We sell toys and gadgets online and want a palm-size quadcopter with a camera, flown indoors by beginners with our existing hand controller or a phone.
Most returns in this class are for parcel damage, lost propellers and dead batteries.

1. Volume: 100,000 a year.
2. It stows in the hand controller's bay: 70 × 70 mm and 30 mm high above the foot cups' floors, propellers in any position. The four cups are 9 mm across and 3 mm deep, on a 32 mm square parallel to the bay. The bay is open below between them.
3. Flying mass at most 20 g.
4. Six minutes of hover on a charge.
5. Recharge within 45 minutes, at least 200 times, from the 5 V USB lead we stock. It ends in a two-way PicoBlade plug, 1.25 mm pitch.
6. Live 640 × 480 video on the phone, at least 20 frames a second. Video and control (both 2.4 GHz) must reach 20 m in the open.
7. It keeps level and holds its height with hands off the sticks, in still air at 5 to 35 °C. The pilot must be able to tell front from back.
8. It survives 1 m drops in its carton, and falls of 2 m onto a hard floor in use. It may shed propellers but must not break.
9. A customer can put a propeller back by hand without tools, and cannot fit the wrong one.
10. After six months in a warehouse at half charge, the battery must still take a charge.
11. A jammed propeller must not overheat anything, and the battery must refuse to charge when too cold or too hot. The battery needs UN 38.3 approval for air freight.

---

**Four rotors in a 70 mm bay**

The foot cups fix more than the feet. If each leg stands directly under a motor, the motors sit on the same 32 mm square and landing loads go straight down. Neighbouring discs must not touch, so the propeller can be just under 32 mm across. I take 31 mm. That leaves 1 mm between discs and measures 32 + 31 = 63 mm overall.

I allow 16 g in flight, which is 4 g of lift per rotor in hover. A geared motor could turn a larger, slower propeller, but the disc is already as big as the square allows, so gears would only add parts. Direct drive it is.

For the motor I compare brushed coreless cans. A 7 × 16 mm can weighs about 2.5 g. Four of those instead of 6 × 12 mm cans at 1.4 g add 4.4 g and take the aircraft past 20 g. The 6 × 12 gives 0.64 mN·m per ampere. I estimate 0.16 mN·m per rotor in hover at 33,000 rpm and 0.27 at full throttle at 42,000 rpm, against 0.35 rated and 1.3 at stall. The four should lift 28 g at 3.7 V and 24 g on a cell sagged to 3.4 V, or 1.75 and 1.5 times the weight. That is enough to climb and correct.

Hover draws about 1.45 A with the electronics. Six minutes needs 145 mAh, so the cell is a 150 mAh lithium pouch. A 100 mAh cell would last about four minutes. The 2.3 A peak is 15 times capacity per hour, and the cell is rated for 25.

The cell is the heaviest single item, so it goes in the middle. With its protection board it is 18.6 mm long and lies from 9.25 mm ahead of the centre to 9.35 mm behind. Cell, protection board and camera together shift the centre of mass by (3.5 × 1.65 − 0.3 × 7.65 + 0.25 × 12.5) / 16, or about 0.4 mm forward. The motors trim that out.

**A board for a skeleton**

Something has to reach out to the motors. One way is a small board in the belly and moulded arms. Eight motor leads would then run the length of the arms, and the lights at the tips would need wires of their own. I make the flight board itself X-shaped instead, in 0.8 mm FR-4. The motor pads lie 5 mm from each motor's axis and an LED is soldered under each tip, blue in front and red behind.

The board ends in a ring round each motor, but the ring does not hold it. A grip only 0.8 mm long would let the can lean. Each motor drops through the ring with 0.15 mm clearance all round, into a cup in the lower shell. There, three crush ribs 5 mm long stand on a 5.9 mm circle and grip the 6 mm can. A ledge sets its height. The leads turn in a 1 mm well under the can, rise in a small duct and come up through a keyhole in the ring, so they can be soldered from above.

The two shells clamp the board between them. Four screws would mean 400,000 a year to drive into very small bosses. I use four snap loops on the lower shell, outside the motors, and four catches on the upper. A loop's posts are 0.57 mm thick at the root and spring 0.45 mm at the bar, 4.25 mm up: 1.5 × 0.57 × 0.45 / 4.25² = 2% strain. This settles the lower shell's material. Polypropylene takes that strain, fills the loops and the 0.55 mm cup walls, and does not swell in damp air and slacken the motors' seats. The upper shell has no springs, so it is ABS with 0.9 mm walls. Both are injection moulded. The lower shell needs four slides for its eight belly vents; the upper needs none.

The catches have 0.15 mm of play so that the loops are sure to close. A foam cushion under the cell takes it up by pressing cell and board upward.

**Propellers that come off**

In a crash the propeller should leave before the shaft bends. It is moulded in nylon with three flats in its bore, on a circle 0.03 mm smaller than the shaft that it is pushed onto. I expect it to let go at 10 to 25 N, while full thrust is only 0.07 N. The two diagonals turn opposite ways, so there are two mouldings with mirrored blades.

On four equal shafts either hand would fit anywhere, and a wrong one pushes down instead of up. So the clockwise motors are ordered with 1 mm shafts and the others with 0.8 mm. The clockwise propeller has a 3.8 mm hub, too thick for the 3.5 mm collar round a thin shaft, and its flats, on a 0.97 mm circle, would not grip that shaft. The other propeller has a 2.9 mm hub and its flats on a 0.77 mm circle. To go onto a thick shaft they would have to give by 1 − 0.77 = 0.23 mm instead of 0.03, nearly eight times as much. Each hub clears its own collar by 0.3 mm.

**Camera, heat and radio**

The camera is a module with JPEG coding on its sensor. Frames of 20 kB at 25 a second make 4 Mbit/s, which a small Wi-Fi processor can pass on. I give that processor its own board on the belly floor, because it sheds about 0.5 W and the flight board's underside is covered by the cell. A 15 × 15 × 0.5 mm thermal pad costs less than 1 K (0.5 W × 0.0005 m / (1.5 × 0.000225 m²)). The floor and the air outside set the rest. Between this board and the cell is a 2.3 mm gap, and only the cushion touches both.

The camera lies in a barrel split at the seam, under a foam pad squeezed by the upper shell. The video antenna leaves at the seam, drops through an eyelet and runs through two clips across the belly. There it lies only 1.4 mm under the video board, which may cost range. The control antenna is a 31 mm wire curled under the canopy.

**Power when nobody is looking**

The slide switch only drives the gate of a supply MOSFET, and the LEDs hang on the switched side. I estimate a drain under 10 µA when off. Over 4,380 hours that is 44 mAh, out of 75 at half charge. The charger is on the flight board and reads a thermistor on the cell. A shunt in the cell's return reveals a jammed rotor, which would draw 1.3 / 0.64 = 2 A, and firmware then cuts all four motors.

**Putting it together**

Both boards are populated and tested, and the cell is soldered and stuck under the flight board. Three 36 mm wires join the boards, long enough for the flight board to lie beside the shell while the video board is pressed onto its two pegs. The antenna is threaded, the flight board lowered in, and the camera's pad stuck on, since it overhangs the board. Then the motors go in from above and are soldered, the upper shell snaps on, and the propellers are pushed on.

With the propellers pulled off, the shells can be sprung apart for repair. Motors and cell are soldered, so a worn cell is a workshop job.

**Against the list**

1. Volume: suits moulded shells and propellers and die-cut pads.
2. Bay: met. 63 × 63 × 26.8 mm against 70 × 70 × 30, and each leg, 7.8 mm from corner to corner at the rim, fits inside its 9 mm cup.
3. Mass: met by estimate, 16 g.
4. Hover: 150 mAh / 1.45 A = 6.2 minutes on paper, with no real reserve and less as the cell ages. Six minutes take 145 mAh, so a cell that has lost more than 5 mAh of its capacity misses them. A larger cell, within the 4 g still free and the room in the belly, has to be worked out before release, and then tested.
5. Charging: half an hour at 0.3 A, plus the taper at the end. To be tested, as is whether the cell itself lasts 200 charges. The 200 charges are missed: this plug family, which the stocked lead fixes, is meant for wiring inside equipment and rated for some tens of matings. A short adapter must stay on that lead and end in a plug rated for more than 200 matings, with its socket on the flight board; each parcel gains a part. The cell leaves only 5 mm between itself and the outer wall, foam pad included. Which socket fits there, clear of the cell's leads, and with a plug that leaves the power switch free, has still to be worked out.
6. Video: the camera gives 640 × 480 at 25 frames a second. The rate that reaches the phone and the 20 m range are to be tested.
7. Levelling by gyroscope and accelerometer, height hold by barometer, and visibility of the lights: to be tested.
8. Drops: to be tested. I will watch the legs' 1 mm prongs, and the antenna clips, which clear a flat floor by only 0.45 mm.
9. Propellers: refitting needs no tool, but the push that it takes, and how often the flats still grip, are to be tested on both shafts. Against the wrong one, a 3.8 mm hub meets a 3.5 mm collar one way, and a 0.77 mm bore meets a 1 mm shaft the other way. Whether a thumb can still force that narrower bore onto the thicker shaft is to be tested.
10. Storage: 31 mAh left on paper, before the cell's own self-discharge. To be tested.
11. Cut-out, which rests on firmware not given here, and charging limits: to be tested. UN 38.3 must come with the cell.

Two more weak spots remain. The motors' grip relies on 0.1 mm of interference in a plastic that creeps, so it needs a warm soak test. And I estimate that the video board runs about 35 K above the room when the aircraft stands switched on, which in a 35 °C room means 70 °C, 2.3 mm from a lithium cell. So the flight controller reads the cell's thermistor too and, while the rotors stand still, cuts the video board's supply and refuses to start the motors once the cell is too warm to stay within its rated limit through a flight. The video board has its own supply MOSFET for this; the rule itself is firmware, not given here. The trip point has to be found by test, and the pilot must wait until the cell cools.

The model that follows still lacks the adapter's socket and the larger cell. I will not release it without both, nor before the heat cut-out works at a tested trip point.

design.py (build123d, millimetres) builds the pieces and their assembly, and ends with product, the parts list, where each made piece names the folder of its shop programs. Its other words: bodies: what moves as one, the first standing still; joins: how the copies of a body hold; joints: a tree, each at 0 in the pose drawn; holds_by: the pair that keeps a setting, or hand, or load; flexible: thin and springy; stops: copies that meet at the end of a range; cables: drawn only; order: each copy with the way it comes from, and how far; show: about six seconds of the product at work; in_place: wound, tied or threaded where it sits; yearly: how many are made in a year; spec: the ratings, loads, sizes and flows of such a product; drives: what moves each axis; balances: it walks, flies, swims or balances. Part 1 of 2:

FILE: design.py
"""Palm-size Wi-Fi camera quadcopter: an X-shaped flight board rings four coreless motors between two snapped shells."""
import math
from functools import cache

from build123d import *


# Layout. The lens looks along -y. What the four corners share is drawn on an arm that lies along +x.
MOTOR_SQUARE = 32
ARM = MOTOR_SQUARE / math.sqrt(2)  # centre to motor axis
ARM_ANGLES = {"front left": -45, "front right": -135, "rear right": 135, "rear left": 45}
CCW, CW = ("front left", "rear right"), ("front right", "rear left")  # seen from above; the two diagonals have opposite hands, or it could not hold its heading
SEAM = 15.6  # where the shells meet, and the camera's axis
UPPER_WALL = 0.9
LOWER_WALL = 0.9  # polypropylene, which fills loops and cups too thin for ABS and does not swell in damp air
DRAFT, DEEP_DRAFT = 1, 0.6
PLAY = 0.1

# The X of arms and canopy: a scoop between two arms runs into the bulge of each
SCOOP_AT = {-90: 15.8, 0: 16, 90: 18, 180: 16}  # centre of each scoop, by the way that it faces
BULGE_AT, BULGE_HALF, BULGE_R, ARM_END = 16.2, 3.6, 7, 21
KEEL, KEEL_EDGE, KEEL_ROUND = 11.1, 12, 0.6
ARM_FLOOR = 12.6
CROWN, CROWN_R, CROWN_REACH, SADDLE_AT, SADDLE = 23.2, 50, 14, 19.5, 20.4
CANOPY_INSET, CANOPY_DRAFT, CANOPY_EDGE = 0.15, 2, 0.7

# Cheeks: the hollow-faced band between the arms
CHEEK_FRONT, CHEEK_SIDE, CHEEK_REAR = 10.1, 10.15, 10.95
CHEEK_END, CHEEK_HALF, CHEEK_CORNER = 14.6, 4, 0.9
CHEEK_CROWN, CHEEK_CROWN_R, CHEEK_EDGE = 22.3, 44, 0.9
CHIN, CHIN_SLOPE, CHIN_ROUND = 8.4, 13.5, 0.5  # its underside is a cone with the tip at this height

# Belly
BELLY_X, BELLY_Y, BELLY_CORNER = 10.7, 10.8, 3.3  # half sizes at the seam
WAIST, WAIST_HALF, WAIST_IN_R, WAIST_OUT_R = 9.65, 3.6, 3.5, 12
BELLY_Z, BELLY_EDGE = 2.2, 1
FLOOR = BELLY_Z + LOWER_WALL
VENT_AT, VENT_W, VENT_H, VENT_Z, VENT_R = 3.3, 2.6, 3.2, 8.2, 0.4
PIP_AT, PIP_D, PIP_H, PIP_FOOT_D, PIP_FOOT_H = 7.8, 1.5, 0.6, 2.8, 0.15  # the two gates
PIPS = [(PIP_AT, PIP_AT), (-PIP_AT, -PIP_AT)]
CLIP_XS, CLIP_L, CLIP_W, CLIP_H = (0.9, 6.9), 2.2, 2.1, 1.75
EYELET_X, EYELET_D, EYELET_BORE, EYELET_Z = 11.45, 2.7, 1.4, (10.4, 13.8)

# Pods
POD_R, POD_UNDER, POD_ROUND = 4.4, 11.4, 0.9
CUP_R, CUP_FOOT_R = 3.68, 3.58
CUP_Z, CUP_DOME, CUP_ROUND = 6.5, 0.7, 0.6
WELL_R, WELL_Z = 2.5, 7.2  # room for the leads under the motor
CUP_PLAY, COWL_PLAY = 0.08, 0.12  # radial
GRIP_W, GRIP_CRUSH, GRIP_TOP = 0.5, 0.05, 13.2  # three crush ribs in each cup, their crests without draft, are all that locates and grips the motor
COWL_R, SHOULDER_R, SHOULDER, COWL_ROUND = 4.3, 3.7, 20.3, 0.35
COLLAR_R, COLLAR_TOP, COLLAR_BORE, COLLAR_LIP = 3.25, 22.3, 3.5, 0.25
COLLAR_BORE_CW = 4.4  # round the clockwise shafts, whose propellers' hubs are too thick for the other collars
LOOP_W, LOOP_WINDOW, LOOP_IN_R, LOOP_OUT_R = 6.3, 5, 4.55, 5.2
LOOP_FOOT, LOOP_KNEE, LOOP_BAR, LOOP_TOP, LOOP_ROUND = 11.9, 12.6, 16.85, 18.2, 0.6
CATCH_W, CATCH_R, CATCH_RAMP, LEAD_IN = 4.4, 5, 0.45, 0.3
CATCH_TOP = LOOP_BAR - 0.15  # play beyond the mouldings' 0.1, so that the loops close; the cell's cushion takes it up
RELIEF_R = 3.8
LAMP_W, LAMP_H = 3.6, 0.9  # slot under the board's tip, through which the LED shines

# Legs, and what lies under the arms
LEG_T, LEG_W, LEG_TOP = 1.9, 8.6, 13.6
ANKLE_T, ANKLE_W, ANKLE, ANKLE_ROUND = 1.6, 7.5, 1.4, 0.7
ARCH_W, ARCH_Z = 2.5, 4.3
PRONG_PITCH, PRONG, PRONG_ROUND = 4.5, 1, 0.2
GROOVE_W, GROOVE_DEEP = 0.7, 0.3
DUCT_AT, DUCT_W, DUCT_Z = 18.2, 3, 7.2  # the bulge in which the motor's leads rise
DUCT_IN_AT, DUCT_IN_W, DUCT_FLOOR, DUCT_STEP_AT = 18.85, 1.7, 7.7, 19.45
RIB_W, WEB_W, RIB_Z, RIB_BLEND, RIB_EDGE = 1.7, 1, 8.4, 1.5, 0.12
POST_AT, POST_D, OVAL_SIZE, OVAL_DEEP = 15.1, 2.2, (1.7, 1.3), 0.25
PEG_D, PEG_HOLE, PEG_H, BOSS_D = 1, 1.3, 2.6, 2.8  # pegs guide the boards and the upper shell

# Camera nose
BASE_W, BASE_Y, BASE_EDGE = 8.7, -12.4, 0.5
BARREL_R, NOSE_R, NOSE_Y, NOSE_EDGE = 4, 3.8, -16.6, 0.7
LIP_R, LIP_T = 2.6, 0.8

# Propeller
HUB_CCW, HUB_CW, HUB_Z, HUB_TIP, BLADE_Z = 2.9, 3.8, 21, 26.8, 24.5  # the clockwise hub is too thick for the other collars; the other hub is kept off the clockwise shafts only by its narrower bore
HUB_PLAY, HUB_SQUEEZE, HUB_VENT = 0.15, 0.03, 0.6  # three flats in the bore grip the motor shaft, and let go at a pull of 10 to 25 N
BLADE = [(0.7, 2.1, 18), (2.5, 2.9, 21), (4.5, 3.75, 22), (7.5, 4.2, 22), (10.5, 3.85, 21),
         (12.5, 3.2, 20), (14, 2.35, 19), (15, 1.45, 18), (15.5, 0.45, 18)]  # radius, chord in plan, blade angle
BLADE_T, BLADE_LAND = 0.62, 0.3

# Coreless motor 6 x 12
MOTOR_D, MOTOR_L, MOTOR_TOP = 6, 12, 20.2
MOTOR_Z = MOTOR_TOP - MOTOR_L
SHAFT_CCW, SHAFT_CW, SHAFT_OUT, MOTOR_NOSE_D, CAP_RECESS = 0.8, 1, 4, 2.2, 0.4

# Flight board and its parts
BOARD_T = 0.8
BOARD_Z, BOARD_TOP = SEAM - BOARD_T / 2, SEAM + BOARD_T / 2
BOARD_FRONT, BOARD_REAR, BOARD_ROOT, BOARD_ARM_W, ROUTER_R = 9.3, 10.7, 13.6, 5, 1
REAR_SLOT_W = 9.6  # where the board's rear edge lies in the seam, under the switch and over the socket
RING_R, RING_BORE, TIP_R = 4, 6.3, 3  # the ring clears the motor by 0.15 all round
KEYHOLE_AT, KEYHOLE_W = 18.7, 1.5  # a slot off the ring, through which the motor's leads come up
MOTOR_PADS = [(17.6, 0.9), (17.6, -0.9)]  # on top of the arm: plus, minus
CELL_PADS, CELL_PAD_HOLE, THERMISTOR_PAD = [(5.4, 6.9), (-5.4, 6.9)], 0.8, (-3.2, 6.65)  # plus, minus
LINK_Y, LINK_XS, VIDEO_LINK_XS = 8.4, (6.2, 7.3, 8.4), (6.4, 5.3, 4.2)  # pads of supply, signal and ground: under the flight board, and on the video board
LED_AT, LED_SIZE = ARM + 3.63, (0.6, 1.7, 0.6)
BAROMETER_AT, BAROMETER_SIZE, FOAM_SIZE = (5.1, 0), (2, 2.5, 0.95), (4, 4, 2)
SWITCH_Y, SWITCH_SIZE, SWITCH_TRAVEL, LEVER = 8.7, (6.7, 2.6, 1.4), 1.5, (1.3, 1.5, 0.8)  # C&K PCM12, lever to the rear
SWITCH_PINS, SWITCH_BOSSES, SWITCH_BOSS_HOLE = (2.25, -0.75, -2.25), (1.5, -1.5), 0.9  # on, common, off
SOCKET_Y, SOCKET_SIZE, SOCKET_PITCH, SOCKET_EARS = 8.85, (4.25, 4.2, 3.4), 1.25, (7.25, 2.8, 1.6)  # Molex PicoBlade 53261, two pins, surface mount
SOCKET_EARS_Y, TAIL = SOCKET_Y + 0.3, (0.3, 1, 0.2)
WHIP_D, WHIP_L, WHIP_R, WHIP_Z, WHIP_BEND = 0.45, 31, 4.9, 20.4, 1.5  # quarter-wave wire, curled under the canopy
WHIP_AT, WHIP_FOOT = (WHIP_R, -5), 1.2  # its bared end lies on a pad on top of the board, so nothing stands out toward the cell

# Cell and the pads that keep the boards and the socket off it
PAD_T, PAD_SIZE, PAD_Y, PAD_CORNER, SOCKET_PAD_SIZE = 0.5, (15, 15), -1.25, 1, (5, 3)
CELL_AT, CELL_SIZE, TAB_SIZE = (-0.6, -1.65), (16, 15.2, 8), (10, 3.4, 3.2)  # size 801618: 18.6 long with the protection board folded onto its seal
CELL_Z = BOARD_Z - PAD_T - CELL_SIZE[2]
TAB_Z = CELL_Z + 1
CUSHION_AT, CUSHION_SIZE = (-1.4, -3), (10, 3, 3)  # squeezed to 2.3 on a bare strip of the video board; air lies between the cell and every chip

# Video board and camera module but for the lens
THERMAL_Y, THERMAL_SIZE = 1.5, (15, 15, 0.5)  # leads the board's heat into the belly's floor
VIDEO_Z, VIDEO_SIZE, VIDEO_CORNER = FLOOR + THERMAL_SIZE[2], (17, 18.8), 1.5
VIDEO_TOP = VIDEO_Z + BOARD_T
VIDEO_PEGS, VIDEO_PEG_D = [(-6.6, -7.3), (6.6, -7.3)], PEG_HOLE + 0.04  # the board is pressed onto them, down to their shoulders
ZIF_Y, ZIF_SIZE = -6.8, (7.8, 3.2, 1)  # Hirose FH26, 21 contacts at 0.3 pitch
SENSOR_W, SENSOR_Y, LENS_R, GLASS_R = 6.6, (-11.4, -9.6), 2.9, 0.9
CAMERA_PAD_SIZE, CAMERA_PAD_ROOM = (5, 3, 1), 0.6  # foam, squeezed by the upper shell, holds the sensor down on the flat of its seat
RIBBON_W, RIBBON_T, RIBBON_BEND = 6.6, 0.15, 0.8

# Video antenna: 1.13 coaxial cable with a stripped end
COAX_D, COAX_CORE_D, COAX_STRIP_X, COAX_END_X, COAX_BEND = 1.13, 0.85, -2, -8.3, 2.2
COAX_HEEL_X = 10.7  # it leans in toward the waist
COAX_PAD_X, COAX_RISE_X, COAX_TURN_Z = 4.4, 8.2, 15
FEED_Z, FEED_GAP = 12.8, 0.6  # the screen ends inside the eyelet; the 29.5 of braid beyond is soldered to the core, and radiates as a quarter wave
COAX_Z = BELLY_Z - COAX_D / 2 - 0.03

LOW = (Align.CENTER, Align.CENTER, Align.MIN)
HIGH = (Align.CENTER, Align.CENTER, Align.MAX)


def corners():
    return PolarLocations(0, 4, ARM_ANGLES["rear left"])


def slab(x, y, length, width, radius=0):
    with BuildSketch() as plan:
        with Locations((x, y)):
            RectangleRounded(length, width, radius) if radius else Rectangle(length, width)
    return plan.sketch


def tapered(plan, start, end, angle=DRAFT, edge=0, along=None):
    """A plan drawn from the height start to the height end, narrowing by the draft angle. The far edges (or those along an axis) are rounded."""
    with BuildPart() as body:
        extrude(plan.moved(Pos(Z=start)), end - start, dir=(0, 0, 1))
        draft([f for f in body.faces() if abs(f.normal_at().Z) < 0.5], Plane((0, 0, start), z_dir=(0, 0, end - start)), angle)
        if edge:
            far = body.edges().group_by(Axis.Z)[-1 if end > start else 0]
            fillet(far.filter_by(along) if along else far, edge)
    return body.part


def turned(profile, x=0):
    """A profile of (radius, height) points, turned about an upright axis at x."""
    with BuildPart() as body:
        with BuildSketch(Plane.XZ.move(Pos(x, 0))):
            Polygon(*profile, align=None)
        revolve(axis=Axis((x, 0, 0), (0, 0, 1)))
    return body.part


# Plans that the two shells and the flight board share

@cache
def cross_plan(inset):
    r, bulge = BULGE_R - inset, Vector(BULGE_AT, BULGE_HALF - BULGE_R)
    end = Vector(ARM_END, bulge.Y + math.sqrt(r ** 2 - (ARM_END - BULGE_AT) ** 2))
    outline = []
    for facing, distance in SCOOP_AT.items():
        to_scoop = Vector(1, 1) * (distance / math.sqrt(2)) - bulge
        turn = bulge + to_scoop.normalized() * r
        with BuildLine() as quarter:
            Line((end.X, -end.Y), end)
            RadiusArc(end, turn, -r)
            RadiusArc(turn, (turn.Y, turn.X), to_scoop.length - r)
            RadiusArc((turn.Y, turn.X), (end.Y, end.X), -r)
        outline += [edge.rotate(Axis.Z, facing - 45) for edge in quarter.edges()]
    with BuildSketch() as plan:
        make_face(outline)
    return plan.sketch


@cache
def cheek_plan(inset):
    near, far = (CHEEK_END - CHEEK_HALF) / math.sqrt(2), (CHEEK_END + CHEEK_HALF) / math.sqrt(2)
    with BuildSketch() as plan:
        with BuildLine():
            ThreePointArc((-near, -far), (0, -CHEEK_FRONT), (near, -far))
            ThreePointArc((-near, far), (0, CHEEK_REAR), (near, far))
            for s in (1, -1):
                ThreePointArc((s * far, -near), (s * CHEEK_SIDE, 0), (s * far, near))
                Line((s * far, near), (s * near, far))
                Line((s * far, -near), (s * near, -far))
        make_face()
        if inset:
            offset(amount=-inset, kind=Kind.INTERSECTION)
        fillet(plan.vertices(), CHEEK_CORNER / 2 if inset else CHEEK_CORNER + PLAY)
    return plan.sketch


@cache
def belly_plan(inset):
    side = [(BELLY_X, -BELLY_Y), (BELLY_X, -WAIST_HALF), (WAIST, 0), (BELLY_X, WAIST_HALF), (BELLY_X, BELLY_Y)]
    with BuildSketch() as plan:
        Polygon(*side, *[(-x, -y) for x, y in side], align=None)
        for y, radius in ((BELLY_Y, BELLY_CORNER), (WAIST_HALF, WAIST_OUT_R), (0, WAIST_IN_R)):
            fillet([v for v in plan.vertices() if math.isclose(abs(v.Y), y, abs_tol=1e-3)], radius)
        if inset:
            offset(amount=-inset)
    return plan.sketch


@cache
def board_arm_plan(grow):
    """An arm of the flight board: the ring round the motor, and the tip that carries the LED."""
    with BuildSketch() as arm:
        with Locations((ARM, 0)):
            Circle(RING_R + grow)
            Rectangle(ARM - CHEEK_SIDE, BOARD_ARM_W + 2 * grow, align=(Align.MAX, Align.CENTER))
        with Locations((ARM + POD_R - PLAY - TIP_R, 0)):
            Circle(TIP_R + grow)
    return arm.sketch


@cache
def camera_nose(way):
    """The upper (1) or lower (-1) half of the barrel and of its square base."""
    with BuildPart() as nose:
        add(tapered(slab(0, BASE_Y + 2, BASE_W, 4, BASE_EDGE), SEAM, SEAM + way * BASE_W / 2, edge=0.35))
        with BuildSketch(Plane.XY.offset(SEAM)) as half:
            Polygon((0, BASE_Y + 1), (0, NOSE_Y), (LIP_R, NOSE_Y), (NOSE_R, NOSE_Y + 0.1), (BARREL_R, BASE_Y + 1), align=None)
            fillet(half.vertices().sort_by(Axis.X)[-2], NOSE_EDGE)
        revolve(axis=Axis((0, 0, SEAM), (0, -way, 0)), revolution_arc=180)
    return nose.part


@cache
def camera_seat():
    """A bore for the lens barrel behind the nose's lip, a square pocket on whose floor the sensor lies, and room for the pad above it"""
    bore, front = LENS_R + PLAY / 2, SENSOR_Y[0] - PLAY
    with BuildPart() as seat:
        with BuildSketch(Plane.XY.offset(SEAM)):
            Polygon((0, front + 1), (0, NOSE_Y - 1), (LIP_R, NOSE_Y - 1), (LIP_R, NOSE_Y + LIP_T), (bore, NOSE_Y + LIP_T), (bore, front + 1), align=None)
        revolve(axis=Axis((0, 0, SEAM), (0, 1, 0)))
        add([tapered(slab(0, front + 1.5, SENSOR_W + 2 * PLAY, 3), SEAM, SEAM + high, DEEP_DRAFT) for high in (SENSOR_W / 2 + PLAY, -SENSOR_W / 2)])
        add(tapered(slab(0, front + 1.5, CAMERA_PAD_SIZE[0] + 3 * PLAY, 3), SEAM, SEAM + SENSOR_W / 2 + CAMERA_PAD_ROOM, DEEP_DRAFT))
    return seat.part


# Lower shell

def leg():
    """A plate across the motor cup, grooved on its edges, with an arch between two prongs."""
    gap = PRONG_PITCH - PRONG
    with BuildPart() as plate:
        for z, thick, wide in ((ANKLE, ANKLE_T, ANKLE_W), (LEG_TOP, LEG_T, LEG_W)):
            with BuildSketch(Plane.XY.offset(z)):
                Rectangle(thick, wide)
        loft(ruled=True)
        fillet(plate.edges().group_by(Axis.Z)[0].filter_by(Axis.X), ANKLE_ROUND)
        fillet([e for e in plate.edges() if abs(e.center().X) > ANKLE_T / 4 and e.center().Z < LEG_TOP - PLAY], PRONG_ROUND)
        with BuildSketch(Plane.YZ) as arch:
            Polygon((-gap / 2, ANKLE), (gap / 2, ANKLE), (ARCH_W / 2, ARCH_Z), (-ARCH_W / 2, ARCH_Z), align=None)
            fillet(arch.vertices().group_by(Axis.Y)[-1], 0.3)
        extrude(amount=LEG_T, both=True, mode=Mode.SUBTRACT)
        for s in (1, -1):
            for z, groove, wide in ((ANKLE, GROOVE_W, ANKLE_W), (LEG_TOP, GROOVE_W - 2 * PLAY, LEG_W)):
                with BuildSketch(Plane.XY.offset(z)):
                    add(slab(0, s * wide / 2, groove, 2 * GROOVE_DEEP))
            loft(ruled=True, mode=Mode.SUBTRACT)
        add(tapered(slab(0, 0, GROOVE_W, gap - GROOVE_DEEP), ANKLE, ARCH_Z - 0.4), mode=Mode.SUBTRACT)
        add([tapered(slab(0, s * PRONG_PITCH / 2, PRONG + PLAY, PRONG, PRONG_ROUND + PLAY), ANKLE, 0, 2, edge=PRONG_ROUND) for s in (1, -1)])
    return plate.part


def lower_pod():
    with BuildPart() as pod:
        with BuildSketch(Plane.XZ) as half:
            with BuildLine():
                Polyline((0, CUP_Z - CUP_DOME), (0, SEAM), (POD_R, SEAM), (POD_R - 0.06, POD_UNDER + 0.5), (CUP_R, POD_UNDER), (CUP_FOOT_R, CUP_Z))
                TangentArc((0, CUP_Z - CUP_DOME), (CUP_FOOT_R, CUP_Z), tangent=(1, 0))
            make_face()
            fillet(half.vertices().sort_by(Axis.X)[-2], POD_ROUND)
            fillet(half.vertices().sort_by(Axis.Y)[1], CUP_ROUND)
        revolve(axis=Axis.Z)
        add(leg())
    return pod.part.moved(Pos(ARM, 0))


def lower_arm():
    """One arm with its rounded keel, and under it the lead duct, the rib and the post."""
    half = BULGE_HALF + 0.2
    with BuildSketch() as rib:
        with Locations((POST_AT, 0)):
            Circle(POST_D / 2 + 0.05)
            Rectangle(4, RIB_W + PLAY, align=(Align.MIN, Align.CENTER))
        fillet([v for v in rib.vertices() if POST_AT + PLAY < v.X < POST_AT + POST_D / 2], RIB_BLEND)
    with BuildPart() as arm:
        with BuildSketch(Plane.YZ.offset(CHEEK_END - 0.5)):
            with BuildLine():
                keel = ThreePointArc((-half, KEEL_EDGE), (0, KEEL), (half, KEEL_EDGE))
                Polyline(keel @ 1, (half, SEAM), (-half, SEAM), keel @ 0)
            make_face()
        extrude(amount=ARM_END - CHEEK_END - 0.3)
        add(tapered(cross_plan(0), SEAM, KEEL - 1).rotate(Axis.Z, 45), mode=Mode.INTERSECT)
        fillet([e for e in arm.edges() if e.bounding_box().max.Z < KEEL_EDGE and e.bounding_box().size.X > 0.01], KEEL_ROUND)
        add([tapered(slab(DUCT_AT + 1.5, 0, 3, DUCT_W, 0.7), ARM_FLOOR, DUCT_Z, DEEP_DRAFT, edge=0.25),
             tapered(rib.sketch, ARM_FLOOR, RIB_Z, DEEP_DRAFT, edge=RIB_EDGE),
             tapered(slab(POST_AT - 1.2, 0, 2, WEB_W), ARM_FLOOR, RIB_Z + 2 * RIB_EDGE, DEEP_DRAFT)])
        with BuildSketch(Plane.XY.offset(RIB_Z)):
            with Locations((POST_AT, 0)):
                SlotOverall(*OVAL_SIZE, rotation=90)
        extrude(amount=OVAL_DEEP, mode=Mode.SUBTRACT)
    return arm.part


@cache
def loop_window():
    """The opening of a snap loop, which runs on down the outside of the pod."""
    with BuildPart() as window:
        add(tapered(slab(ARM + POD_R, 0, POD_R, LOOP_WINDOW), POD_UNDER, LOOP_BAR))
        with Locations((ARM, 0, POD_UNDER)):
            Cylinder(POD_R, LOOP_TOP, align=LOW, mode=Mode.SUBTRACT)
    return window.part


@cache
def snap_loop():
    root = POD_R - 0.3
    with BuildPart() as loop:
        add(turned([(root, LOOP_FOOT), (POD_R - PLAY, LOOP_FOOT), (LOOP_OUT_R - 0.2, LOOP_KNEE), (LOOP_OUT_R, SEAM), (LOOP_OUT_R - 0.04, LOOP_TOP + PLAY),
                    (LOOP_IN_R + 0.2, LOOP_TOP + PLAY), (LOOP_IN_R, LOOP_TOP - 0.5), (LOOP_IN_R - 0.03, SEAM), (root, SEAM)], ARM))
        with BuildSketch(Plane.YZ.offset(ARM)) as face:
            side = [(LOOP_W / 2 - 0.06, LOOP_FOOT), (LOOP_W / 2, SEAM), (LOOP_W / 2 - 0.06, LOOP_TOP)]
            Polygon(*side, *[(-y, z) for y, z in side[::-1]], align=None)
            fillet(face.vertices().group_by(Axis.Y)[-1], LOOP_ROUND)
        extrude(amount=LOOP_OUT_R + 1, mode=Mode.INTERSECT)
        add(tapered(slab(ARM + POD_R, 0, POD_R, LOOP_WINDOW), POD_UNDER, LOOP_BAR), mode=Mode.SUBTRACT)
    return loop.part


@cache
def lower_outside():
    reach = CHEEK_END + 2
    with BuildPart() as band:
        add(tapered(cheek_plan(0), SEAM, CHIN))
        add(turned([(0, CHIN), (reach, CHIN + reach * math.tan(math.radians(CHIN_SLOPE))), (reach, SEAM), (0, SEAM)]), mode=Mode.INTERSECT)
        fillet([e for e in band.edges() if e.bounding_box().max.Z < ARM_FLOOR and e.bounding_box().min.Z > CHIN + 1], CHIN_ROUND)
    with BuildPart() as corner:
        add(lower_pod())
        add([lower_arm(), snap_loop()])
    with BuildSketch() as eyelet:
        with Locations((EYELET_X, 0)):
            Circle(EYELET_D / 2)
            Rectangle(EYELET_X - WAIST, EYELET_D, align=(Align.MAX, Align.CENTER))
    pip = turned([(0, BELLY_Z), (PIP_FOOT_D / 2, BELLY_Z), (PIP_D / 2 + 0.05, BELLY_Z - PIP_FOOT_H), (PIP_D / 2, BELLY_Z - PIP_H + 0.1), (PIP_D / 2 - 0.1, BELLY_Z - PIP_H), (0, BELLY_Z - PIP_H)])
    with BuildPart() as shell:
        add(tapered(belly_plan(0), SEAM, BELLY_Z, DEEP_DRAFT, edge=BELLY_EDGE))
        add([tapered(slab(x, 0, CLIP_L, CLIP_W), BELLY_Z, BELLY_Z - CLIP_H, edge=0.7, along=Axis.X) for x in CLIP_XS])
        with Locations(*PIPS):
            add(pip)
        add([band.part, camera_nose(-1), tapered(eyelet.sketch, EYELET_Z[1], EYELET_Z[0], DEEP_DRAFT, edge=0.25)])
        with corners():
            add(corner.part)
    return shell.part


@cache
def lower_room():
    """All that is hollow in the lower shell"""
    can = MOTOR_D / 2
    with BuildPart() as relief:
        add(turned([(RELIEF_R + 0.05, LOOP_KNEE), (POD_R + 0.03, LOOP_KNEE), (LOOP_IN_R - 0.03, SEAM), (RELIEF_R, SEAM)], ARM))
        add(tapered(slab(ARM + POD_R, (LOOP_W + LOOP_WINDOW) / 4, 2 * POD_R, (LOOP_W - LOOP_WINDOW) / 2 + 3 * PLAY), SEAM, LOOP_KNEE), mode=Mode.INTERSECT)
        mirror(about=Plane.XZ)
    with BuildPart() as grip:
        for z, crest, wide in ((MOTOR_Z, can - GRIP_CRUSH, GRIP_W), (GRIP_TOP, can - GRIP_CRUSH, GRIP_W - PLAY), (GRIP_TOP + 1, can + 2 * PLAY, GRIP_W - 2 * PLAY)):
            with BuildSketch(Plane.XY.offset(z)):
                add(slab(crest + PLAY * 2, 0, PLAY * 4, wide))
        loft(ruled=True)
    with BuildPart() as corner:
        add(turned([(0, WELL_Z), (WELL_R - 0.1, WELL_Z), (WELL_R, MOTOR_Z), (can + CUP_PLAY, MOTOR_Z), (can + CUP_PLAY + 0.07, BOARD_Z - LEAD_IN), (can + LEAD_IN, BOARD_Z), (0, BOARD_Z)], ARM))
        with Locations((ARM, 0)), PolarLocations(0, 3):
            add(grip.part, mode=Mode.SUBTRACT)
        extrude(board_arm_plan(PLAY).moved(Pos(Z=BOARD_Z)), BOARD_T / 2, dir=(0, 0, 1))
        add([tapered(slab(DUCT_IN_AT + 1.2, 0, 2.4, DUCT_IN_W, 0.4), SEAM, DUCT_FLOOR, DEEP_DRAFT),
             tapered(slab(DUCT_STEP_AT + 1, 0, 2, DUCT_IN_W - 0.4, 0.3), MOTOR_Z, WELL_Z),
             tapered(slab(ARM + POD_R - 1, 0, 3, LAMP_W), SEAM, BOARD_Z - LAMP_H, 3), relief.part])
    with BuildPart() as room:
        add(tapered(belly_plan(LOWER_WALL), SEAM, FLOOR, DEEP_DRAFT, edge=0.4))
        add([tapered(cheek_plan(LOWER_WALL), SEAM, ARM_FLOOR), tapered(cross_plan(LOWER_WALL + 0.05), SEAM, ARM_FLOOR), camera_seat()])
        # the tunnel of each antenna clip opens through the floor
        add([tapered(slab(x, 0, CLIP_L + 2 * PLAY, COAX_D + 0.15), FLOOR + PLAY, COAX_Z - COAX_D / 2 - 0.04, edge=0.5, along=Axis.X) for x in CLIP_XS])
        add([tapered(slab(0, CHEEK_REAR, SOCKET_SIZE[0] + 0.5, 3), SEAM, BOARD_Z - SOCKET_SIZE[2] - 2 * PLAY),
             tapered(slab(0, SOCKET_EARS_Y, SOCKET_EARS[0] + 0.8, SOCKET_EARS[1] + 0.4), SEAM, BOARD_Z - SOCKET_EARS[2] - 2 * PLAY),
             tapered(slab(0, CHEEK_REAR, REAR_SLOT_W, 3), SEAM, BOARD_Z),
             tapered(slab(CHEEK_SIDE + 1.45, 0, 3, EYELET_D + 2 * PLAY), SEAM, EYELET_Z[1])])
        with Locations((EYELET_X, 0, EYELET_Z[1])):
            Cone(EYELET_BORE / 2 - 0.02, EYELET_BORE / 2 + 0.02, EYELET_Z[1] - EYELET_Z[0], align=HIGH)
        with corners():
            add(corner.part)
    return room.part


def post(floor, seat, peg_d, peg_h):
    """A post from a floor up to a board's seat, with a chamfered peg on it."""
    return turned([(0, floor), (POST_D / 2 + 0.05, floor), (POST_D / 2, seat), (peg_d / 2, seat), (peg_d / 2, seat + peg_h - LEAD_IN), (peg_d / 2 - 0.2, seat + peg_h), (0, seat + peg_h)])


@cache
def lower_posts():
    """Four pegs for the flight board and two for the video board"""
    return [*(place * Pos(POST_AT, 0) * post(ARM_FLOOR, BOARD_Z, PEG_D, PEG_H) for place in corners().local_locations),
            *(Pos(x, y) * post(FLOOR, VIDEO_Z, VIDEO_PEG_D, BOARD_T + LEAD_IN) for x, y in VIDEO_PEGS)]


@cache
def vents():
    """Two windows in each wall of the belly, by the way that the wall faces."""
    with BuildPart() as pair:
        for y, grow in ((BELLY_Y - 2.5, -PLAY), (BELLY_Y + 1, PLAY)):
            with BuildSketch(Plane.XZ.offset(y)):
                with Locations((VENT_AT, VENT_Z)):
                    RectangleRounded(VENT_W + grow, VENT_H + grow, VENT_R)
        loft(ruled=True)
        mirror(about=Plane.YZ)
    return {way: pair.part.rotate(Axis.Z, 90 * k) for k, way in enumerate(("-Y", "+X", "+Y", "-X"))}


def make_lower_shell():
    with BuildPart() as shell:
        add(lower_outside())
        add([lower_room(), *vents().values()], mode=Mode.SUBTRACT)
        add(lower_posts())
    return shell.part


# Upper shell

def dome(crown, radius, reach, saddle=None):
    """A spherical roof over the seam; with a saddle it levels out toward the pods."""
    edge = (reach, crown - radius + math.sqrt(radius ** 2 - reach ** 2))
    with BuildPart() as roof:
        with BuildSketch(Plane.XZ):
            with BuildLine():
                line = TangentArc((0, crown), edge, tangent=(1, 0))
                if saddle:
                    line = TangentArc(edge, (SADDLE_AT, saddle), tangent=line % 1)
                    line = TangentArc(line @ 1, (ARM, saddle - 0.25), tangent=line % 1)
                Polyline(line @ 1, ((line @ 1).X, SEAM), (0, SEAM), (0, crown))
            make_face()
        revolve(axis=Axis((0, 0, 0), (0, 0, 1)))
    return roof.part


def roofed(plan, roof, angle, edge=0):
    """Drafted walls on a plan, under a roof, with the eaves rounded."""
    with BuildPart() as body:
        add(tapered(plan, SEAM, CROWN + 0.5, angle))
        add(roof, mode=Mode.INTERSECT)
        if edge:
            walls = [f for f in body.faces() if abs(f.normal_at().Z) < 0.2 and math.hypot(f.center().X, f.center().Y) < ARM_END - 0.5]
            fillet([e for f in walls for e in f.edges() if e.bounding_box().min.Z > SEAM + 1], edge)
    return body.part


@cache
def upper_outside():
    with BuildPart() as catch:
        add(turned([(COWL_R - 0.5, BOARD_TOP), (LOOP_IN_R, BOARD_TOP), (CATCH_R, BOARD_TOP + CATCH_RAMP), (CATCH_R - 0.01, CATCH_TOP), (COWL_R - 0.5, CATCH_TOP)]))
        add(tapered(slab(POD_R, 0, POD_R, CATCH_W), SEAM, LOOP_TOP), mode=Mode.INTERSECT)
    with BuildPart() as cowl:
        with BuildSketch(Plane.XZ) as half:
            with BuildLine():
                Polyline((SHOULDER_R, SHOULDER), (COLLAR_R, SHOULDER), (COLLAR_R - 0.1, COLLAR_TOP), (COLLAR_BORE / 2 + 0.02, COLLAR_TOP),
                         (COLLAR_BORE / 2, COLLAR_TOP - 2 * COLLAR_LIP), (0, COLLAR_TOP - 2 * COLLAR_LIP), (0, SEAM), (COWL_R, SEAM))
                TangentArc((COWL_R, SEAM), (SHOULDER_R, SHOULDER), tangent=(-0.05, 1))
            make_face()
            fillet([v for v in half.vertices() if math.isclose(v.X, SHOULDER_R) or math.isclose(v.X, COLLAR_R - 0.1)], COWL_ROUND)
            fillet([v for v in half.vertices() if math.isclose(v.X, COLLAR_BORE / 2 + 0.02)], COLLAR_LIP)
        revolve(axis=Axis.Z)
        add(catch.part)
    with BuildPart() as shell:
        add(roofed(cross_plan(CANOPY_INSET), dome(CROWN, CROWN_R, CROWN_REACH, SADDLE), CANOPY_DRAFT, CANOPY_EDGE))
        add(roofed(cheek_plan(0), dome(CHEEK_CROWN, CHEEK_CROWN_R, CHEEK_END + 2), DRAFT, CHEEK_EDGE))
        add(camera_nose(1))
        with PolarLocations(ARM, 4, ARM_ANGLES["rear left"]):
            add(cowl.part)
    return shell.part


@cache
def upper_room():
    """All that is hollow in the upper shell"""
    can, roof = MOTOR_D / 2, MOTOR_TOP + PLAY
    with BuildPart() as corner:
        add(turned([(0, SEAM), (can + LEAD_IN, SEAM), (can + LEAD_IN, BOARD_TOP), (can + COWL_PLAY + 0.04, BOARD_TOP + LEAD_IN), (can + COWL_PLAY, roof - 0.35), (can - 0.25, roof),
                    (COLLAR_BORE / 2 + 0.05, roof), (COLLAR_BORE / 2, COLLAR_TOP - 2 * COLLAR_LIP), (0, COLLAR_TOP - 2 * COLLAR_LIP)], ARM))
        with Locations((CHEEK_END - 1.4, 0, SEAM)):  # along arms and pods the rim stands on the board, whose edge shows in the seam
            Box(ARM + LOOP_OUT_R + 2 - CHEEK_END, 2 * LOOP_OUT_R, BOARD_T / 2, align=(Align.MIN, Align.CENTER, Align.MIN))
    wide = COLLAR_BORE_CW / 2
    wide_bore = turned([(0, MOTOR_TOP), (wide + 0.05, MOTOR_TOP), (wide, COLLAR_TOP - COLLAR_LIP), (wide + COLLAR_LIP + PLAY, COLLAR_TOP + PLAY), (0, COLLAR_TOP + PLAY)], ARM)
    with BuildPart() as room:
        add(roofed(cross_plan(CANOPY_INSET + UPPER_WALL), dome(CROWN - UPPER_WALL, CROWN_R - UPPER_WALL, CROWN_REACH, SADDLE - UPPER_WALL), CANOPY_DRAFT))
        add(roofed(cheek_plan(UPPER_WALL), dome(CHEEK_CROWN - UPPER_WALL - PLAY, CHEEK_CROWN_R - UPPER_WALL, CHEEK_END + 2), DRAFT, 0.3))
        add([camera_seat(), tapered(slab(0, CHEEK_REAR, LEVER[0] + SWITCH_TRAVEL + 0.8, 3), SEAM, BOARD_TOP + SWITCH_SIZE[2]),
             tapered(slab(0, CHEEK_REAR, REAR_SLOT_W, 3), SEAM, BOARD_TOP + 3 * PLAY),
             tapered(slab(CHEEK_SIDE, 0, 3, COAX_D + 0.25), SEAM, COAX_TURN_Z + (EYELET_X - COAX_RISE_X + COAX_D) / 2 + PLAY, edge=0.55, along=Axis.X)])
        with corners():
            add(corner.part)
        with PolarLocations(0, 2, ARM_ANGLES["rear left"]):  # the clockwise diagonal
            add(wide_bore)
    return room.part


@cache
def upper_bosses():
    """They stand on the flight board over its posts and take the pegs"""
    bore, top = PEG_HOLE / 2 + 0.01, SADDLE - UPPER_WALL
    boss = turned([(bore + 0.2, BOARD_TOP), (BOSS_D / 2, BOARD_TOP), (BOSS_D / 2 + 0.06, SADDLE + PLAY), (0, SADDLE + PLAY), (0, top), (bore - 0.03, top), (bore, BOARD_TOP + LEAD_IN)], POST_AT)
    return [place * boss for place in corners().local_locations]


def make_upper_shell():
    with BuildPart() as shell:
        add(upper_outside())
        add(upper_room(), mode=Mode.SUBTRACT)
        add(upper_bosses())
    return shell.part


# Propellers: the origin lies on the axis, in the plane of the blades

def blade_section(radius, chord, angle):
    """A flat-bottomed aerofoil whose leading edge lies toward +y."""
    y, rise, land = chord / 2, chord / 2 * math.tan(math.radians(angle)), BLADE_LAND / 2
    hump = land + (BLADE_T - BLADE_LAND) * 4 / 3 * min(1, chord / 2)
    with BuildSketch(Plane.YZ.offset(radius)) as section:
        with BuildLine():
            Polyline((y, rise + land), (y, rise - land), (-y, -rise - land), (-y, -rise + land))
            Bezier((-y, -rise + land), (-0.8 * y, -0.8 * rise + hump), (0.9 * y, 0.9 * rise + hump), (y, rise + land))
        make_face()
    return section.sketch


def hub_bore(shaft_d):
    """A lead-in, the push fit with its three flats, a shoulder for the shaft's end, and a vent."""
    base, seat, tip = HUB_Z - BLADE_Z, MOTOR_TOP + SHAFT_OUT - BLADE_Z, HUB_TIP - BLADE_Z
    with BuildPart() as bore:
        with BuildSketch(Plane.XY.offset(base)):
            Circle((shaft_d + HUB_PLAY) / 2)
            RegularPolygon((shaft_d - HUB_SQUEEZE) / 2, 3, major_radius=False, mode=Mode.INTERSECT)
        extrude(amount=seat - base)
        add(turned([(0, base), (HUB_VENT / 2 + 0.4, base), (HUB_VENT / 2, base + 0.4), (HUB_VENT / 2, tip), (0, tip)]))
    return bore.part


def ccw_bladed(hub_d, shaft_d):
    """A propeller with counterclockwise blades, for either fit."""
    base, tip, waist = HUB_Z - BLADE_Z, HUB_TIP - BLADE_Z, 0.8
    with BuildPart() as blade:
        loft([blade_section(*row) for row in BLADE])
    with BuildPart() as propeller:
        with BuildSketch(Plane.XZ):
            with BuildLine():
                Polyline((HUB_VENT * 0.75, tip), (0, tip), (0, base), (hub_d / 2 - 0.04, base), (hub_d / 2, -waist), (hub_d / 2, waist))
                TangentArc((hub_d / 2, waist), (HUB_VENT * 0.75, tip), tangent=(0, 1))
            make_face()
        revolve(axis=Axis.Z)
        with PolarLocations(0, 2):
            add(blade.part)
        add(hub_bore(shaft_d), mode=Mode.SUBTRACT)
    return propeller.part


def make_propeller_ccw():
    return ccw_bladed(HUB_CCW, SHAFT_CCW)


def make_propeller_cw():
    with BuildPart() as propeller:
        mirror(ccw_bladed(HUB_CW, SHAFT_CW), about=Plane.XZ)
    return propeller.part


# Boards and pads

@cache
def flight_board_plan():
    notch, inset = COAX_D + 0.4, UPPER_WALL + 2 * PLAY
    near, far = (BOARD_ROOT - BOARD_ARM_W / 2) / math.sqrt(2), (BOARD_ROOT + BOARD_ARM_W / 2) / math.sqrt(2)
    with BuildSketch() as plan:
        with BuildLine():
            Polyline((-near, -far), (-SENSOR_W / 2 - 1, -BOARD_FRONT), (SENSOR_W / 2 + 1, -BOARD_FRONT), (near, -far))  # the straight edge backs the camera
            Polyline((-near, far), (-REAR_SLOT_W / 2 - 1, BOARD_REAR), (REAR_SLOT_W / 2 + 1, BOARD_REAR), (near, far))
            for s in (1, -1):
                ThreePointArc((s * far, -near), (s * (CHEEK_SIDE - inset), 0), (s * far, near))
                Line((s * far, near), (s * near, far))
                Line((s * far, -near), (s * near, -far))
        make_face()
        with corners():
            add(board_arm_plan(0))
        with Locations((COAX_RISE_X + notch / 2, 0)):
            SlotCenterToCenter(notch, notch, mode=Mode.SUBTRACT)
        across = lambda v: abs(abs(v.X) - abs(v.Y)) / math.sqrt(2)
        fillet([v for v in plan.vertices() if math.isclose(across(v), BOARD_ARM_W / 2, abs_tol=1e-3) or math.isclose(v.Y, -BOARD_FRONT) or math.isclose(v.Y, BOARD_REAR)], ROUTER_R)
        with PolarLocations(ARM, 4, ARM_ANGLES["rear left"]):
            Circle(RING_BORE / 2, mode=Mode.SUBTRACT)
            SlotOverall(ARM - KEYHOLE_AT, KEYHOLE_W, align=(Align.MAX, Align.CENTER), mode=Mode.SUBTRACT)
    return plan.sketch


def make_flight_board():
    with BuildPart() as board:
        extrude(flight_board_plan(), BOARD_T, dir=(0, 0, 1))
        with PolarLocations(POST_AT, 4, ARM_ANGLES["rear left"]):
            Hole(PEG_HOLE / 2)
        with Locations(*CELL_PADS):
            Hole(CELL_PAD_HOLE / 2)
        with Locations(*[(x, SWITCH_Y) for x in SWITCH_BOSSES]):
            Hole(SWITCH_BOSS_HOLE / 2)
    return board.part


def video_board_plan():
    return slab(0, 0, *VIDEO_SIZE, VIDEO_CORNER)


def make_video_board():
    with BuildPart() as board:
        extrude(video_board_plan(), BOARD_T)
        with Locations(*VIDEO_PEGS):
            Hole(PEG_HOLE / 2)
    return board.part


def make_cell_pad():
    with BuildPart() as pad:
        extrude(slab(0, 0, *PAD_SIZE, PAD_CORNER), PAD_T)
    return pad.part


def make_cell_cushion():
    with BuildPart() as cushion:
        extrude(slab(0, 0, *CUSHION_SIZE[:2], PAD_CORNER), CUSHION_SIZE[2])
    return cushion.part


def make_socket_pad():
    with BuildPart() as pad:
        extrude(slab(0, 0, *SOCKET_PAD_SIZE, PAD_CORNER), PAD_T)
    return pad.part


def make_camera_pad():
    with BuildPart() as pad:
        extrude(slab(0, 0, *CAMERA_PAD_SIZE[:2], PAD_CORNER), CAMERA_PAD_SIZE[2])
    return pad.part


def make_barometer_foam():
    with BuildPart() as foam:
        extrude(slab(0, 0, *FOAM_SIZE[:2], PAD_CORNER), FOAM_SIZE[2])
    return foam.part


# Bought parts

def make_motor_can(shaft_d):
    """The front face lies on z = 0."""
    with BuildPart() as can:
        Cylinder(MOTOR_D / 2, MOTOR_L, align=HIGH)
        fillet(can.edges().group_by(Axis.Z)[-1], 0.4)
        Cylinder(MOTOR_NOSE_D / 2, 0.5, align=LOW)
        with Locations((0, 0, -MOTOR_L)):
            Cylinder(MOTOR_D / 2 - 0.5, 1.5, align=LOW, mode=Mode.SUBTRACT)
        with Locations((0, 0, 0.5)):
            Cylinder(shaft_d / 2 + 0.03, MOTOR_L - 2, align=HIGH, mode=Mode.SUBTRACT)
    return can.part


def make_motor_cap():
    """The brush cap, from which the leads leave."""
    with BuildPart() as cap:
        with Locations((0, 0, CAP_RECESS - MOTOR_L)):
            Cylinder(MOTOR_D / 2 - 0.5, 1.5 - CAP_RECESS, align=LOW)
    return cap.part


def make_motor_shaft(shaft_d):
    with BuildPart() as shaft:
        with Locations((0, 0, SHAFT_OUT)):
            Cylinder(shaft_d / 2, SHAFT_OUT + MOTOR_L - 3, align=HIGH)
        chamfer(shaft.edges().group_by(Axis.Z)[-1], 0.05)
    return shaft.part


def make_cell():
    with BuildPart() as cell:
        Box(*CELL_SIZE, align=LOW)
        fillet(cell.edges().filter_by(Axis.Y), 1.5)
        fillet(cell.faces().sort_by(Axis.Y)[0].edges(), 0.6)
    return cell.part


def make_cell_tab():
    """The sealed end with its protection board and thermistor, under tape."""
    with BuildPart() as tab:
        with Locations((0, (CELL_SIZE[1] + TAB_SIZE[1]) / 2, TAB_Z - CELL_Z)):
            Box(*TAB_SIZE, align=LOW)
        fillet(tab.faces().sort_by(Axis.Y)[-1].edges(), 0.6)
    return tab.part


def make_chip(size):
    with BuildPart() as chip:
        Box(*size, align=LOW)
    return chip.part


def make_switch():
    with BuildPart() as frame:
        Box(*SWITCH_SIZE, align=LOW)
        with Locations((0, SWITCH_SIZE[1] / 2, SWITCH_SIZE[2] / 2)):
            Box(LEVER[0] + SWITCH_TRAVEL, SWITCH_SIZE[1], LEVER[2] + PLAY, mode=Mode.SUBTRACT)
        with Locations((0, 0, SWITCH_SIZE[2] / 2)):
            Box(2 * LEVER[0] + SWITCH_TRAVEL, SWITCH_SIZE[1] / 2 + PLAY, LEVER[2] + PLAY, mode=Mode.SUBTRACT)
        with Locations(*[(x, -(SWITCH_SIZE[1] + TAIL[1]) / 2) for x in SWITCH_PINS]):
            Box(*TAIL, align=LOW)
        with Locations(*[(x, 0) for x in SWITCH_BOSSES]):
            Cylinder(SWITCH_BOSS_HOLE / 2 - 0.075, 0.5, align=HIGH)
    return frame.part


def make_switch_slider():
    with BuildPart() as slider:
        with Locations((0, 0, SWITCH_SIZE[2] / 2)):
            Box(2 * LEVER[0], SWITCH_SIZE[1] / 2, LEVER[2])
            Box(LEVER[0], SWITCH_SIZE[1] / 2 + LEVER[1], LEVER[2], align=(Align.CENTER, Align.MIN, Align.CENTER))
    return slider.part


def make_socket():
    """Hangs under z = 0, its keyed mouth toward +y."""
    wide, deep, high = SOCKET_SIZE
    with BuildPart() as socket:
        Box(wide, deep, high, align=HIGH)
        with Locations((0, SOCKET_EARS_Y - SOCKET_Y)):
            Box(*SOCKET_EARS, align=HIGH)
        with Locations((0, deep / 2, -high / 2)):
            Box(wide - 1, deep + 2, high - 1.1, mode=Mode.SUBTRACT)
        with Locations((0, deep / 2, -high + 0.3)):
            Box(SOCKET_PITCH, deep - 1, 0.6, mode=Mode.SUBTRACT)
        for x in (SOCKET_PITCH / 2, -SOCKET_PITCH / 2):
            with Locations((x, 0, -high / 2)):
                Box(0.3, 2.6, 0.5)
            with Locations((x, -(deep + TAIL[1]) / 2)):
                Box(*TAIL, align=HIGH)
    return socket.part


def make_ribbon_socket():
    with BuildPart() as socket:
        Box(*ZIF_SIZE, align=LOW)
        with Locations((0, -ZIF_SIZE[1] / 2, ZIF_SIZE[2] / 2)):
            Box(RIBBON_W + PLAY, ZIF_SIZE[1] + 1, RIBBON_T, mode=Mode.SUBTRACT)
    return socket.part

def make_camera():
    """Sensor holder and lens barrel, on the y axis; the bezel steps down to the glass."""
    front, shoulder, bezel = NOSE_Y + 0.2, NOSE_Y + LIP_T + PLAY / 2, LIP_R - PLAY / 2
    with BuildPart() as camera:
        with BuildSketch():
            Polygon((0, SENSOR_Y[0]), (0, front + 0.7), (GLASS_R, front + 0.7), (GLASS_R + 0.3, front + 0.4), (GLASS_R + 0.6, front + 0.4), (GLASS_R + 0.7, front + 0.2),
                    (bezel - 0.4, front + 0.3), (bezel - 0.3, front), (bezel, front), (bezel, shoulder), (LENS_R, shoulder), (LENS_R, SENSOR_Y[0]), align=None)
        revolve(axis=Axis.Y)
        with Locations((0, sum(SENSOR_Y) / 2)):
            Box(SENSOR_W, SENSOR_Y[1] - SENSOR_Y[0], SENSOR_W)
    return camera.part


def make_camera_glass():
    seat = NOSE_Y + 0.9
    with BuildPart() as glass:
        with BuildSketch():
            with BuildLine():
                Polyline((GLASS_R, seat), (0, seat), (0, seat - 0.5))
                TangentArc((0, seat - 0.5), (GLASS_R, seat), tangent=(1, 0))
            make_face()
        revolve(axis=Axis.Y)
    return glass.part


def make_camera_ribbon():
    y, low = SENSOR_Y[1] + RIBBON_T / 2, VIDEO_TOP + ZIF_SIZE[2] / 2 - SEAM
    with BuildPart() as ribbon:
        with BuildLine(Plane.YZ) as way:
            FilletPolyline((y, SENSOR_W / 2), (y, low), (ZIF_Y + 0.5, low), radius=RIBBON_BEND)
        with BuildSketch(Plane((0, y, SENSOR_W / 2))):
            Rectangle(RIBBON_W, RIBBON_T)
        sweep(path=way.line)
    return ribbon.part


def make_video_antenna():
    """Up from the video board, out over the seam, down through the eyelet and across the belly."""
    start, turn = VIDEO_TOP + COAX_D / 2, (EYELET_X - COAX_RISE_X) / 2
    with BuildPart() as coax:
        with BuildLine(Plane.XZ) as way:
            FilletPolyline((COAX_PAD_X, start), (COAX_RISE_X, start), (COAX_RISE_X, COAX_TURN_Z), radius=COAX_BEND)
            ThreePointArc((COAX_RISE_X, COAX_TURN_Z), (COAX_RISE_X + turn, COAX_TURN_Z + turn), (EYELET_X, COAX_TURN_Z))
            FilletPolyline((EYELET_X, COAX_TURN_Z), (EYELET_X, EYELET_Z[0] - 0.5), (COAX_HEEL_X, COAX_Z), (COAX_STRIP_X, COAX_Z), radius=COAX_BEND)
        with BuildSketch(Plane((COAX_PAD_X, 0, start), z_dir=(1, 0, 0))):
            Circle(COAX_D / 2)
        sweep(path=way.line)
        with BuildSketch(Plane((COAX_STRIP_X, 0, COAX_Z), z_dir=(-1, 0, 0))):
            Circle(COAX_CORE_D / 2)
        extrude(amount=COAX_STRIP_X - COAX_END_X)
        add(turned([(COAX_CORE_D / 2, FEED_Z), (COAX_D, FEED_Z), (COAX_D, FEED_Z + FEED_GAP), (COAX_CORE_D / 2, FEED_Z + FEED_GAP)], EYELET_X), mode=Mode.SUBTRACT)
    return coax.part


def make_control_antenna():
    """Its foot lies on z = 0; it rises from there and curls round the axis."""
    (x, y), low, z = WHIP_AT, WHIP_D / 2, WHIP_Z - BOARD_TOP
    toe, rise = y - WHIP_FOOT / 2, y + WHIP_FOOT / 2 + WHIP_BEND
    with BuildPart() as whip:
        with BuildLine() as way:
            stem = FilletPolyline((x, toe, low), (x, rise, low), (x, rise, z), (x, 0, z), radius=WHIP_BEND)
            CenterArc((0, 0, z), WHIP_R, 0, math.degrees((WHIP_L + WHIP_FOOT - stem.length) / WHIP_R))
        with BuildSketch(Plane((x, toe, low), z_dir=(0, 1, 0))):
            Circle(WHIP_D / 2)
        sweep(path=way.line)
    return whip.part


def on_arm(name, along, z, across=0):
    return Rot(Z=ARM_ANGLES[name]) * Pos(along, across, z)


ROTORS = CCW + CW  # the order of the motors' copies

if __name__ == "__main__":
    cap, led = make_motor_cap(), make_chip(LED_SIZE)
    can_ccw, shaft_ccw = make_motor_can(SHAFT_CCW), make_motor_shaft(SHAFT_CCW)
    can_cw, shaft_cw = make_motor_can(SHAFT_CW), make_motor_shaft(SHAFT_CW)
    propeller_ccw, propeller_cw = make_propeller_ccw(), make_propeller_cw()
    assembly = Compound(children=[
        Location() * make_lower_shell(),  # Lower shell-1
        Location() * make_upper_shell(),  # Upper shell-1
        Pos(Z=BOARD_Z) * make_flight_board(),  # Flight board-1
        *[on_arm(name, ARM, MOTOR_TOP) * can_ccw for name in CCW],  # Motor can CCW
        *[on_arm(name, ARM, MOTOR_TOP) * can_cw for name in CW],  # Motor can CW
        *[on_arm(name, ARM, MOTOR_TOP) * cap for name in CCW],  # Motor brush cap CCW
        *[on_arm(name, ARM, MOTOR_TOP) * cap for name in CW],  # Motor brush cap CW
        *[on_arm(name, ARM, MOTOR_TOP) * shaft_ccw for name in CCW],  # Motor shaft CCW
        *[on_arm(name, ARM, MOTOR_TOP) * shaft_cw for name in CW],  # Motor shaft CW
        *[on_arm(name, ARM, BLADE_Z) * Rot(Z=90) * propeller_ccw for name in CCW],  # Propeller CCW
        *[on_arm(name, ARM, BLADE_Z) * Rot(Z=90) * propeller_cw for name in CW],  # Propeller CW
        *[on_arm(name, LED_AT, BOARD_Z - LED_SIZE[2]) * led for name in ("front left", "front right")],  # Blue LED
        *[on_arm(name, LED_AT, BOARD_Z - LED_SIZE[2]) * led for name in ("rear right", "rear left")],  # Red LED
        Pos(*BAROMETER_AT, BOARD_TOP) * make_chip(BAROMETER_SIZE),  # Barometer-1
        Pos(*BAROMETER_AT, BOARD_TOP + BAROMETER_SIZE[2]) * make_barometer_foam(),  # Barometer foam-1
        Pos(0, SWITCH_Y, BOARD_TOP) * make_switch(),  # Power switch-1
        Pos(-SWITCH_TRAVEL / 2, SWITCH_Y, BOARD_TOP) * make_switch_slider(),  # Switch slider-1
        Pos(0, SOCKET_Y, BOARD_Z) * make_socket(),  # Charging socket-1
        Pos(Z=BOARD_TOP) * make_control_antenna(),  # Control antenna-1
        Pos(CELL_AT[0], PAD_Y, BOARD_Z - PAD_T) * make_cell_pad(),  # Cell pad-1
        Pos(*CUSHION_AT, CELL_Z - CUSHION_SIZE[2]) * make_cell_cushion(),  # Cell cushion-1
        Pos(0, SOCKET_Y - SOCKET_SIZE[1] / 2, BOARD_Z - PAD_T - SOCKET_PAD_SIZE[1] / 2) * Rot(X=90) * make_socket_pad(),  # Socket pad-1
        Pos(*CELL_AT, CELL_Z) * make_cell(),  # Cell-1
        Pos(*CELL_AT, CELL_Z) * make_cell_tab(),  # Cell protection board-1
        Pos(Z=VIDEO_Z) * make_video_board(),  # Video board-1
        Pos(0, THERMAL_Y, FLOOR) * make_chip(THERMAL_SIZE),  # Thermal pad-1
        Pos(0, ZIF_Y, VIDEO_TOP) * make_ribbon_socket(),  # Ribbon socket-1
        Pos(Z=SEAM) * make_camera(),  # Camera-1
        Pos(Z=SEAM) * make_camera_glass(),  # Camera lens-1
        Pos(Z=SEAM) * make_camera_ribbon(),  # Camera ribbon-1
        Pos(0, SENSOR_Y[0] + CAMERA_PAD_SIZE[1] / 2, SEAM + SENSOR_W / 2) * make_camera_pad(),  # Camera pad-1
        Location() * make_video_antenna(),  # Video antenna-1
    ])

UP, DOWN = [0, 0, 1], [0, 0, -1]
MOTOR_CCW, MOTOR_CW = [f"brushed coreless motor 612 {hand}, 3.7 V 0.6 A, 55000 rpm free, shaft {d}, with leads" for hand, d in (("CCW", SHAFT_CCW), ("CW", SHAFT_CW))]
CELL = "lithium polymer pouch cell 801618, 3.7 V, 150 mAh, 25 C, 2 C charge, with protection board, 10k thermistor and three leads"
CAMERA = "camera module with JPEG encoder on the sensor (OV3660), 640 x 480 at 25 frames/s, 8-bit parallel output, 2.8 V 60 mA, on a 21-way ribbon"
SWITCH = "slide switch SPDT PCM12 with detent, 1.5 mm travel, 6 V 0.3 A"
COPIES = ["CCW-1", "CCW-2", "CW-1", "CW-2"]  # of motors and propellers, in the order of ROTORS
PROPELLERS = [f"Propeller {copy}" for copy in COPIES]
LEDS = ["Blue LED-1", "Blue LED-2", "Red LED-1", "Red LED-2"]
MOTOR_LEAD_D, CELL_LEAD_D, THERMISTOR_LEAD_D, LINK_D, LINK_LANE = 0.4, 0.85, 0.4, 0.5, 0.55
LEFT, RIGHT = [1, 0, 0], [-1, 0, 0]


def wire(d, colour, way):
    return {"d": d, "finish": f"{colour} plastic", "through": [["airframe", list(point), list(heading)] for point, heading in way]}


def motor_lead(name, pole):
    """From the brush cap, round under the can's rim, up the duct, through the board's keyhole and over onto its pad."""
    (pad_at, pad_side), bend, cap = MOTOR_PADS[pole], 3 * MOTOR_LEAD_D, MOTOR_Z + CAP_RECESS
    side, rise, knee = math.copysign(0.25, pad_side), ARM - MOTOR_D / 2 - MOTOR_LEAD_D / 2 - PLAY, BOARD_TOP - bend / 2
    way = [((rise + 2 * bend, side, cap), DOWN), ((rise + bend, side, cap - bend), RIGHT), ((rise, side, cap), UP), ((rise, side, knee), UP),
           ((rise - bend, 1.5 * side, knee + bend), RIGHT), ((pad_at - 0.4, pad_side * 0.7, BOARD_TOP + PLAY), (-0.6, side, -0.8))]
    turn = lambda p: Vector(*p).rotate(Axis.Z, ARM_ANGLES[name])
    return wire(MOTOR_LEAD_D, (("white", "black") if name in CCW else ("red", "blue"))[pole], [(turn(p), turn(d)) for p, d in way])


def cell_lead(colour, at):
    """Out of the protection board's end in a bow: the leads are soldered first, and the cell is then laid over onto its pad."""
    (x, y), bend, z = at, 3 * CELL_LEAD_D, TAB_Z + CELL_LEAD_D / 2
    side = math.copysign(1, x)
    return wire(CELL_LEAD_D, colour, [((CELL_AT[0] + side * TAB_SIZE[0] / 2, y, z), (side, 0, 0)), ((x + side * (bend + 0.3), y, z + bend), UP), ((x, y, BOARD_Z), UP)])


def thermistor_lead():
    x, y, z, bend = CELL_AT[0] - TAB_SIZE[0] / 2, CELL_PADS[1][1] - 0.7, TAB_Z + TAB_SIZE[2] / 2, 2
    return wire(THERMISTOR_LEAD_D, "white", [((x, y, z), RIGHT), ((x - bend, y, z + bend), UP), ((x, y, z + 2 * bend), LEFT), ((*THERMISTOR_PAD, BOARD_Z), UP)])


def link_wire(number, colour):
    """36 long, in an S under and over the cell's sealed end, so that the flight board lies beside the belly while the video board goes in."""
    start, end, y, bend = VIDEO_LINK_XS[number], LINK_XS[number], LINK_Y + (number - 1) * LINK_LANE, 2
    low, high, fold = VIDEO_TOP + bend, TAB_Z + TAB_SIZE[2] + LINK_D / 2 + 2 * PLAY, CELL_AT[0] - TAB_SIZE[0] / 2
    return wire(LINK_D, colour, [((start, y, VIDEO_TOP), UP), ((start - bend, y, low), RIGHT), ((fold, y, low), RIGHT), ((fold - (high - low) / 2, y, (high + low) / 2), UP),
                                 ((fold, y, high), LEFT), ((end - bend, y, high), LEFT), ((end, y, high + bend), UP), ((end, y, BOARD_Z), UP)])


def spin(*turns):
    """Where the rotors stand, in turns from the start, each the way that it lifts."""
    return {f"{name} rotor": 360 * n * (1 if name in CCW else -1) for name, n in zip(ROTORS, turns)}


product = {
    "name": "Palm-size Wi-Fi camera quadcopter",
    "yearly": 100000,
    "pieces": {
        "Lower shell": {"folder": "lower_shell", "material": "PP", "finish": "white plastic"},
        "Upper shell": {"folder": "upper_shell", "material": "ABS", "finish": "white plastic"},
        "Propeller CCW": {"folder": "propeller_ccw", "material": "PA6", "finish": "white plastic"},
        "Propeller CW": {"folder": "propeller_cw", "material": "PA6", "finish": "white plastic"},
        "Flight board": {"folder": "flight_board", "material": "FR4", "finish": "dark blue plastic"},
        "Video board": {"folder": "video_board", "material": "FR4", "finish": "green plastic"},
        "Cell pad": {"folder": "cell_pad", "material": "foam", "finish": "white foam"},
        "Cell cushion": {"folder": "cell_cushion", "material": "foam", "finish": "black foam"},
        "Socket pad": {"folder": "socket_pad", "material": "foam", "finish": "white foam"},
        "Camera pad": {"folder": "camera_pad", "material": "foam", "finish": "black foam"},
        "Barometer foam": {"folder": "barometer_foam", "material": "foam", "finish": "black foam"},
        "Motor can CCW": {"bought": MOTOR_CCW, "material": "steel, nickel plated", "finish": "nickel", "grams": 1.28},
        "Motor can CW": {"bought": MOTOR_CW, "material": "steel, nickel plated", "finish": "nickel", "grams": 1.28},
        "Motor brush cap CCW": {"bought": MOTOR_CCW, "material": "PA6", "finish": "#6a2c70 plastic", "grams": 0.05},
        "Motor brush cap CW": {"bought": MOTOR_CW, "material": "PA6", "finish": "#6a2c70 plastic", "grams": 0.05},
        "Motor shaft CCW": {"bought": MOTOR_CCW, "material": "stainless steel", "finish": "steel", "grams": 0.07},
        "Motor shaft CW": {"bought": MOTOR_CW, "material": "stainless steel", "finish": "steel", "grams": 0.1},
        "Cell": {"bought": CELL, "material": "foil pouch, lithium polymer", "finish": "silver foil", "grams": 3.5},
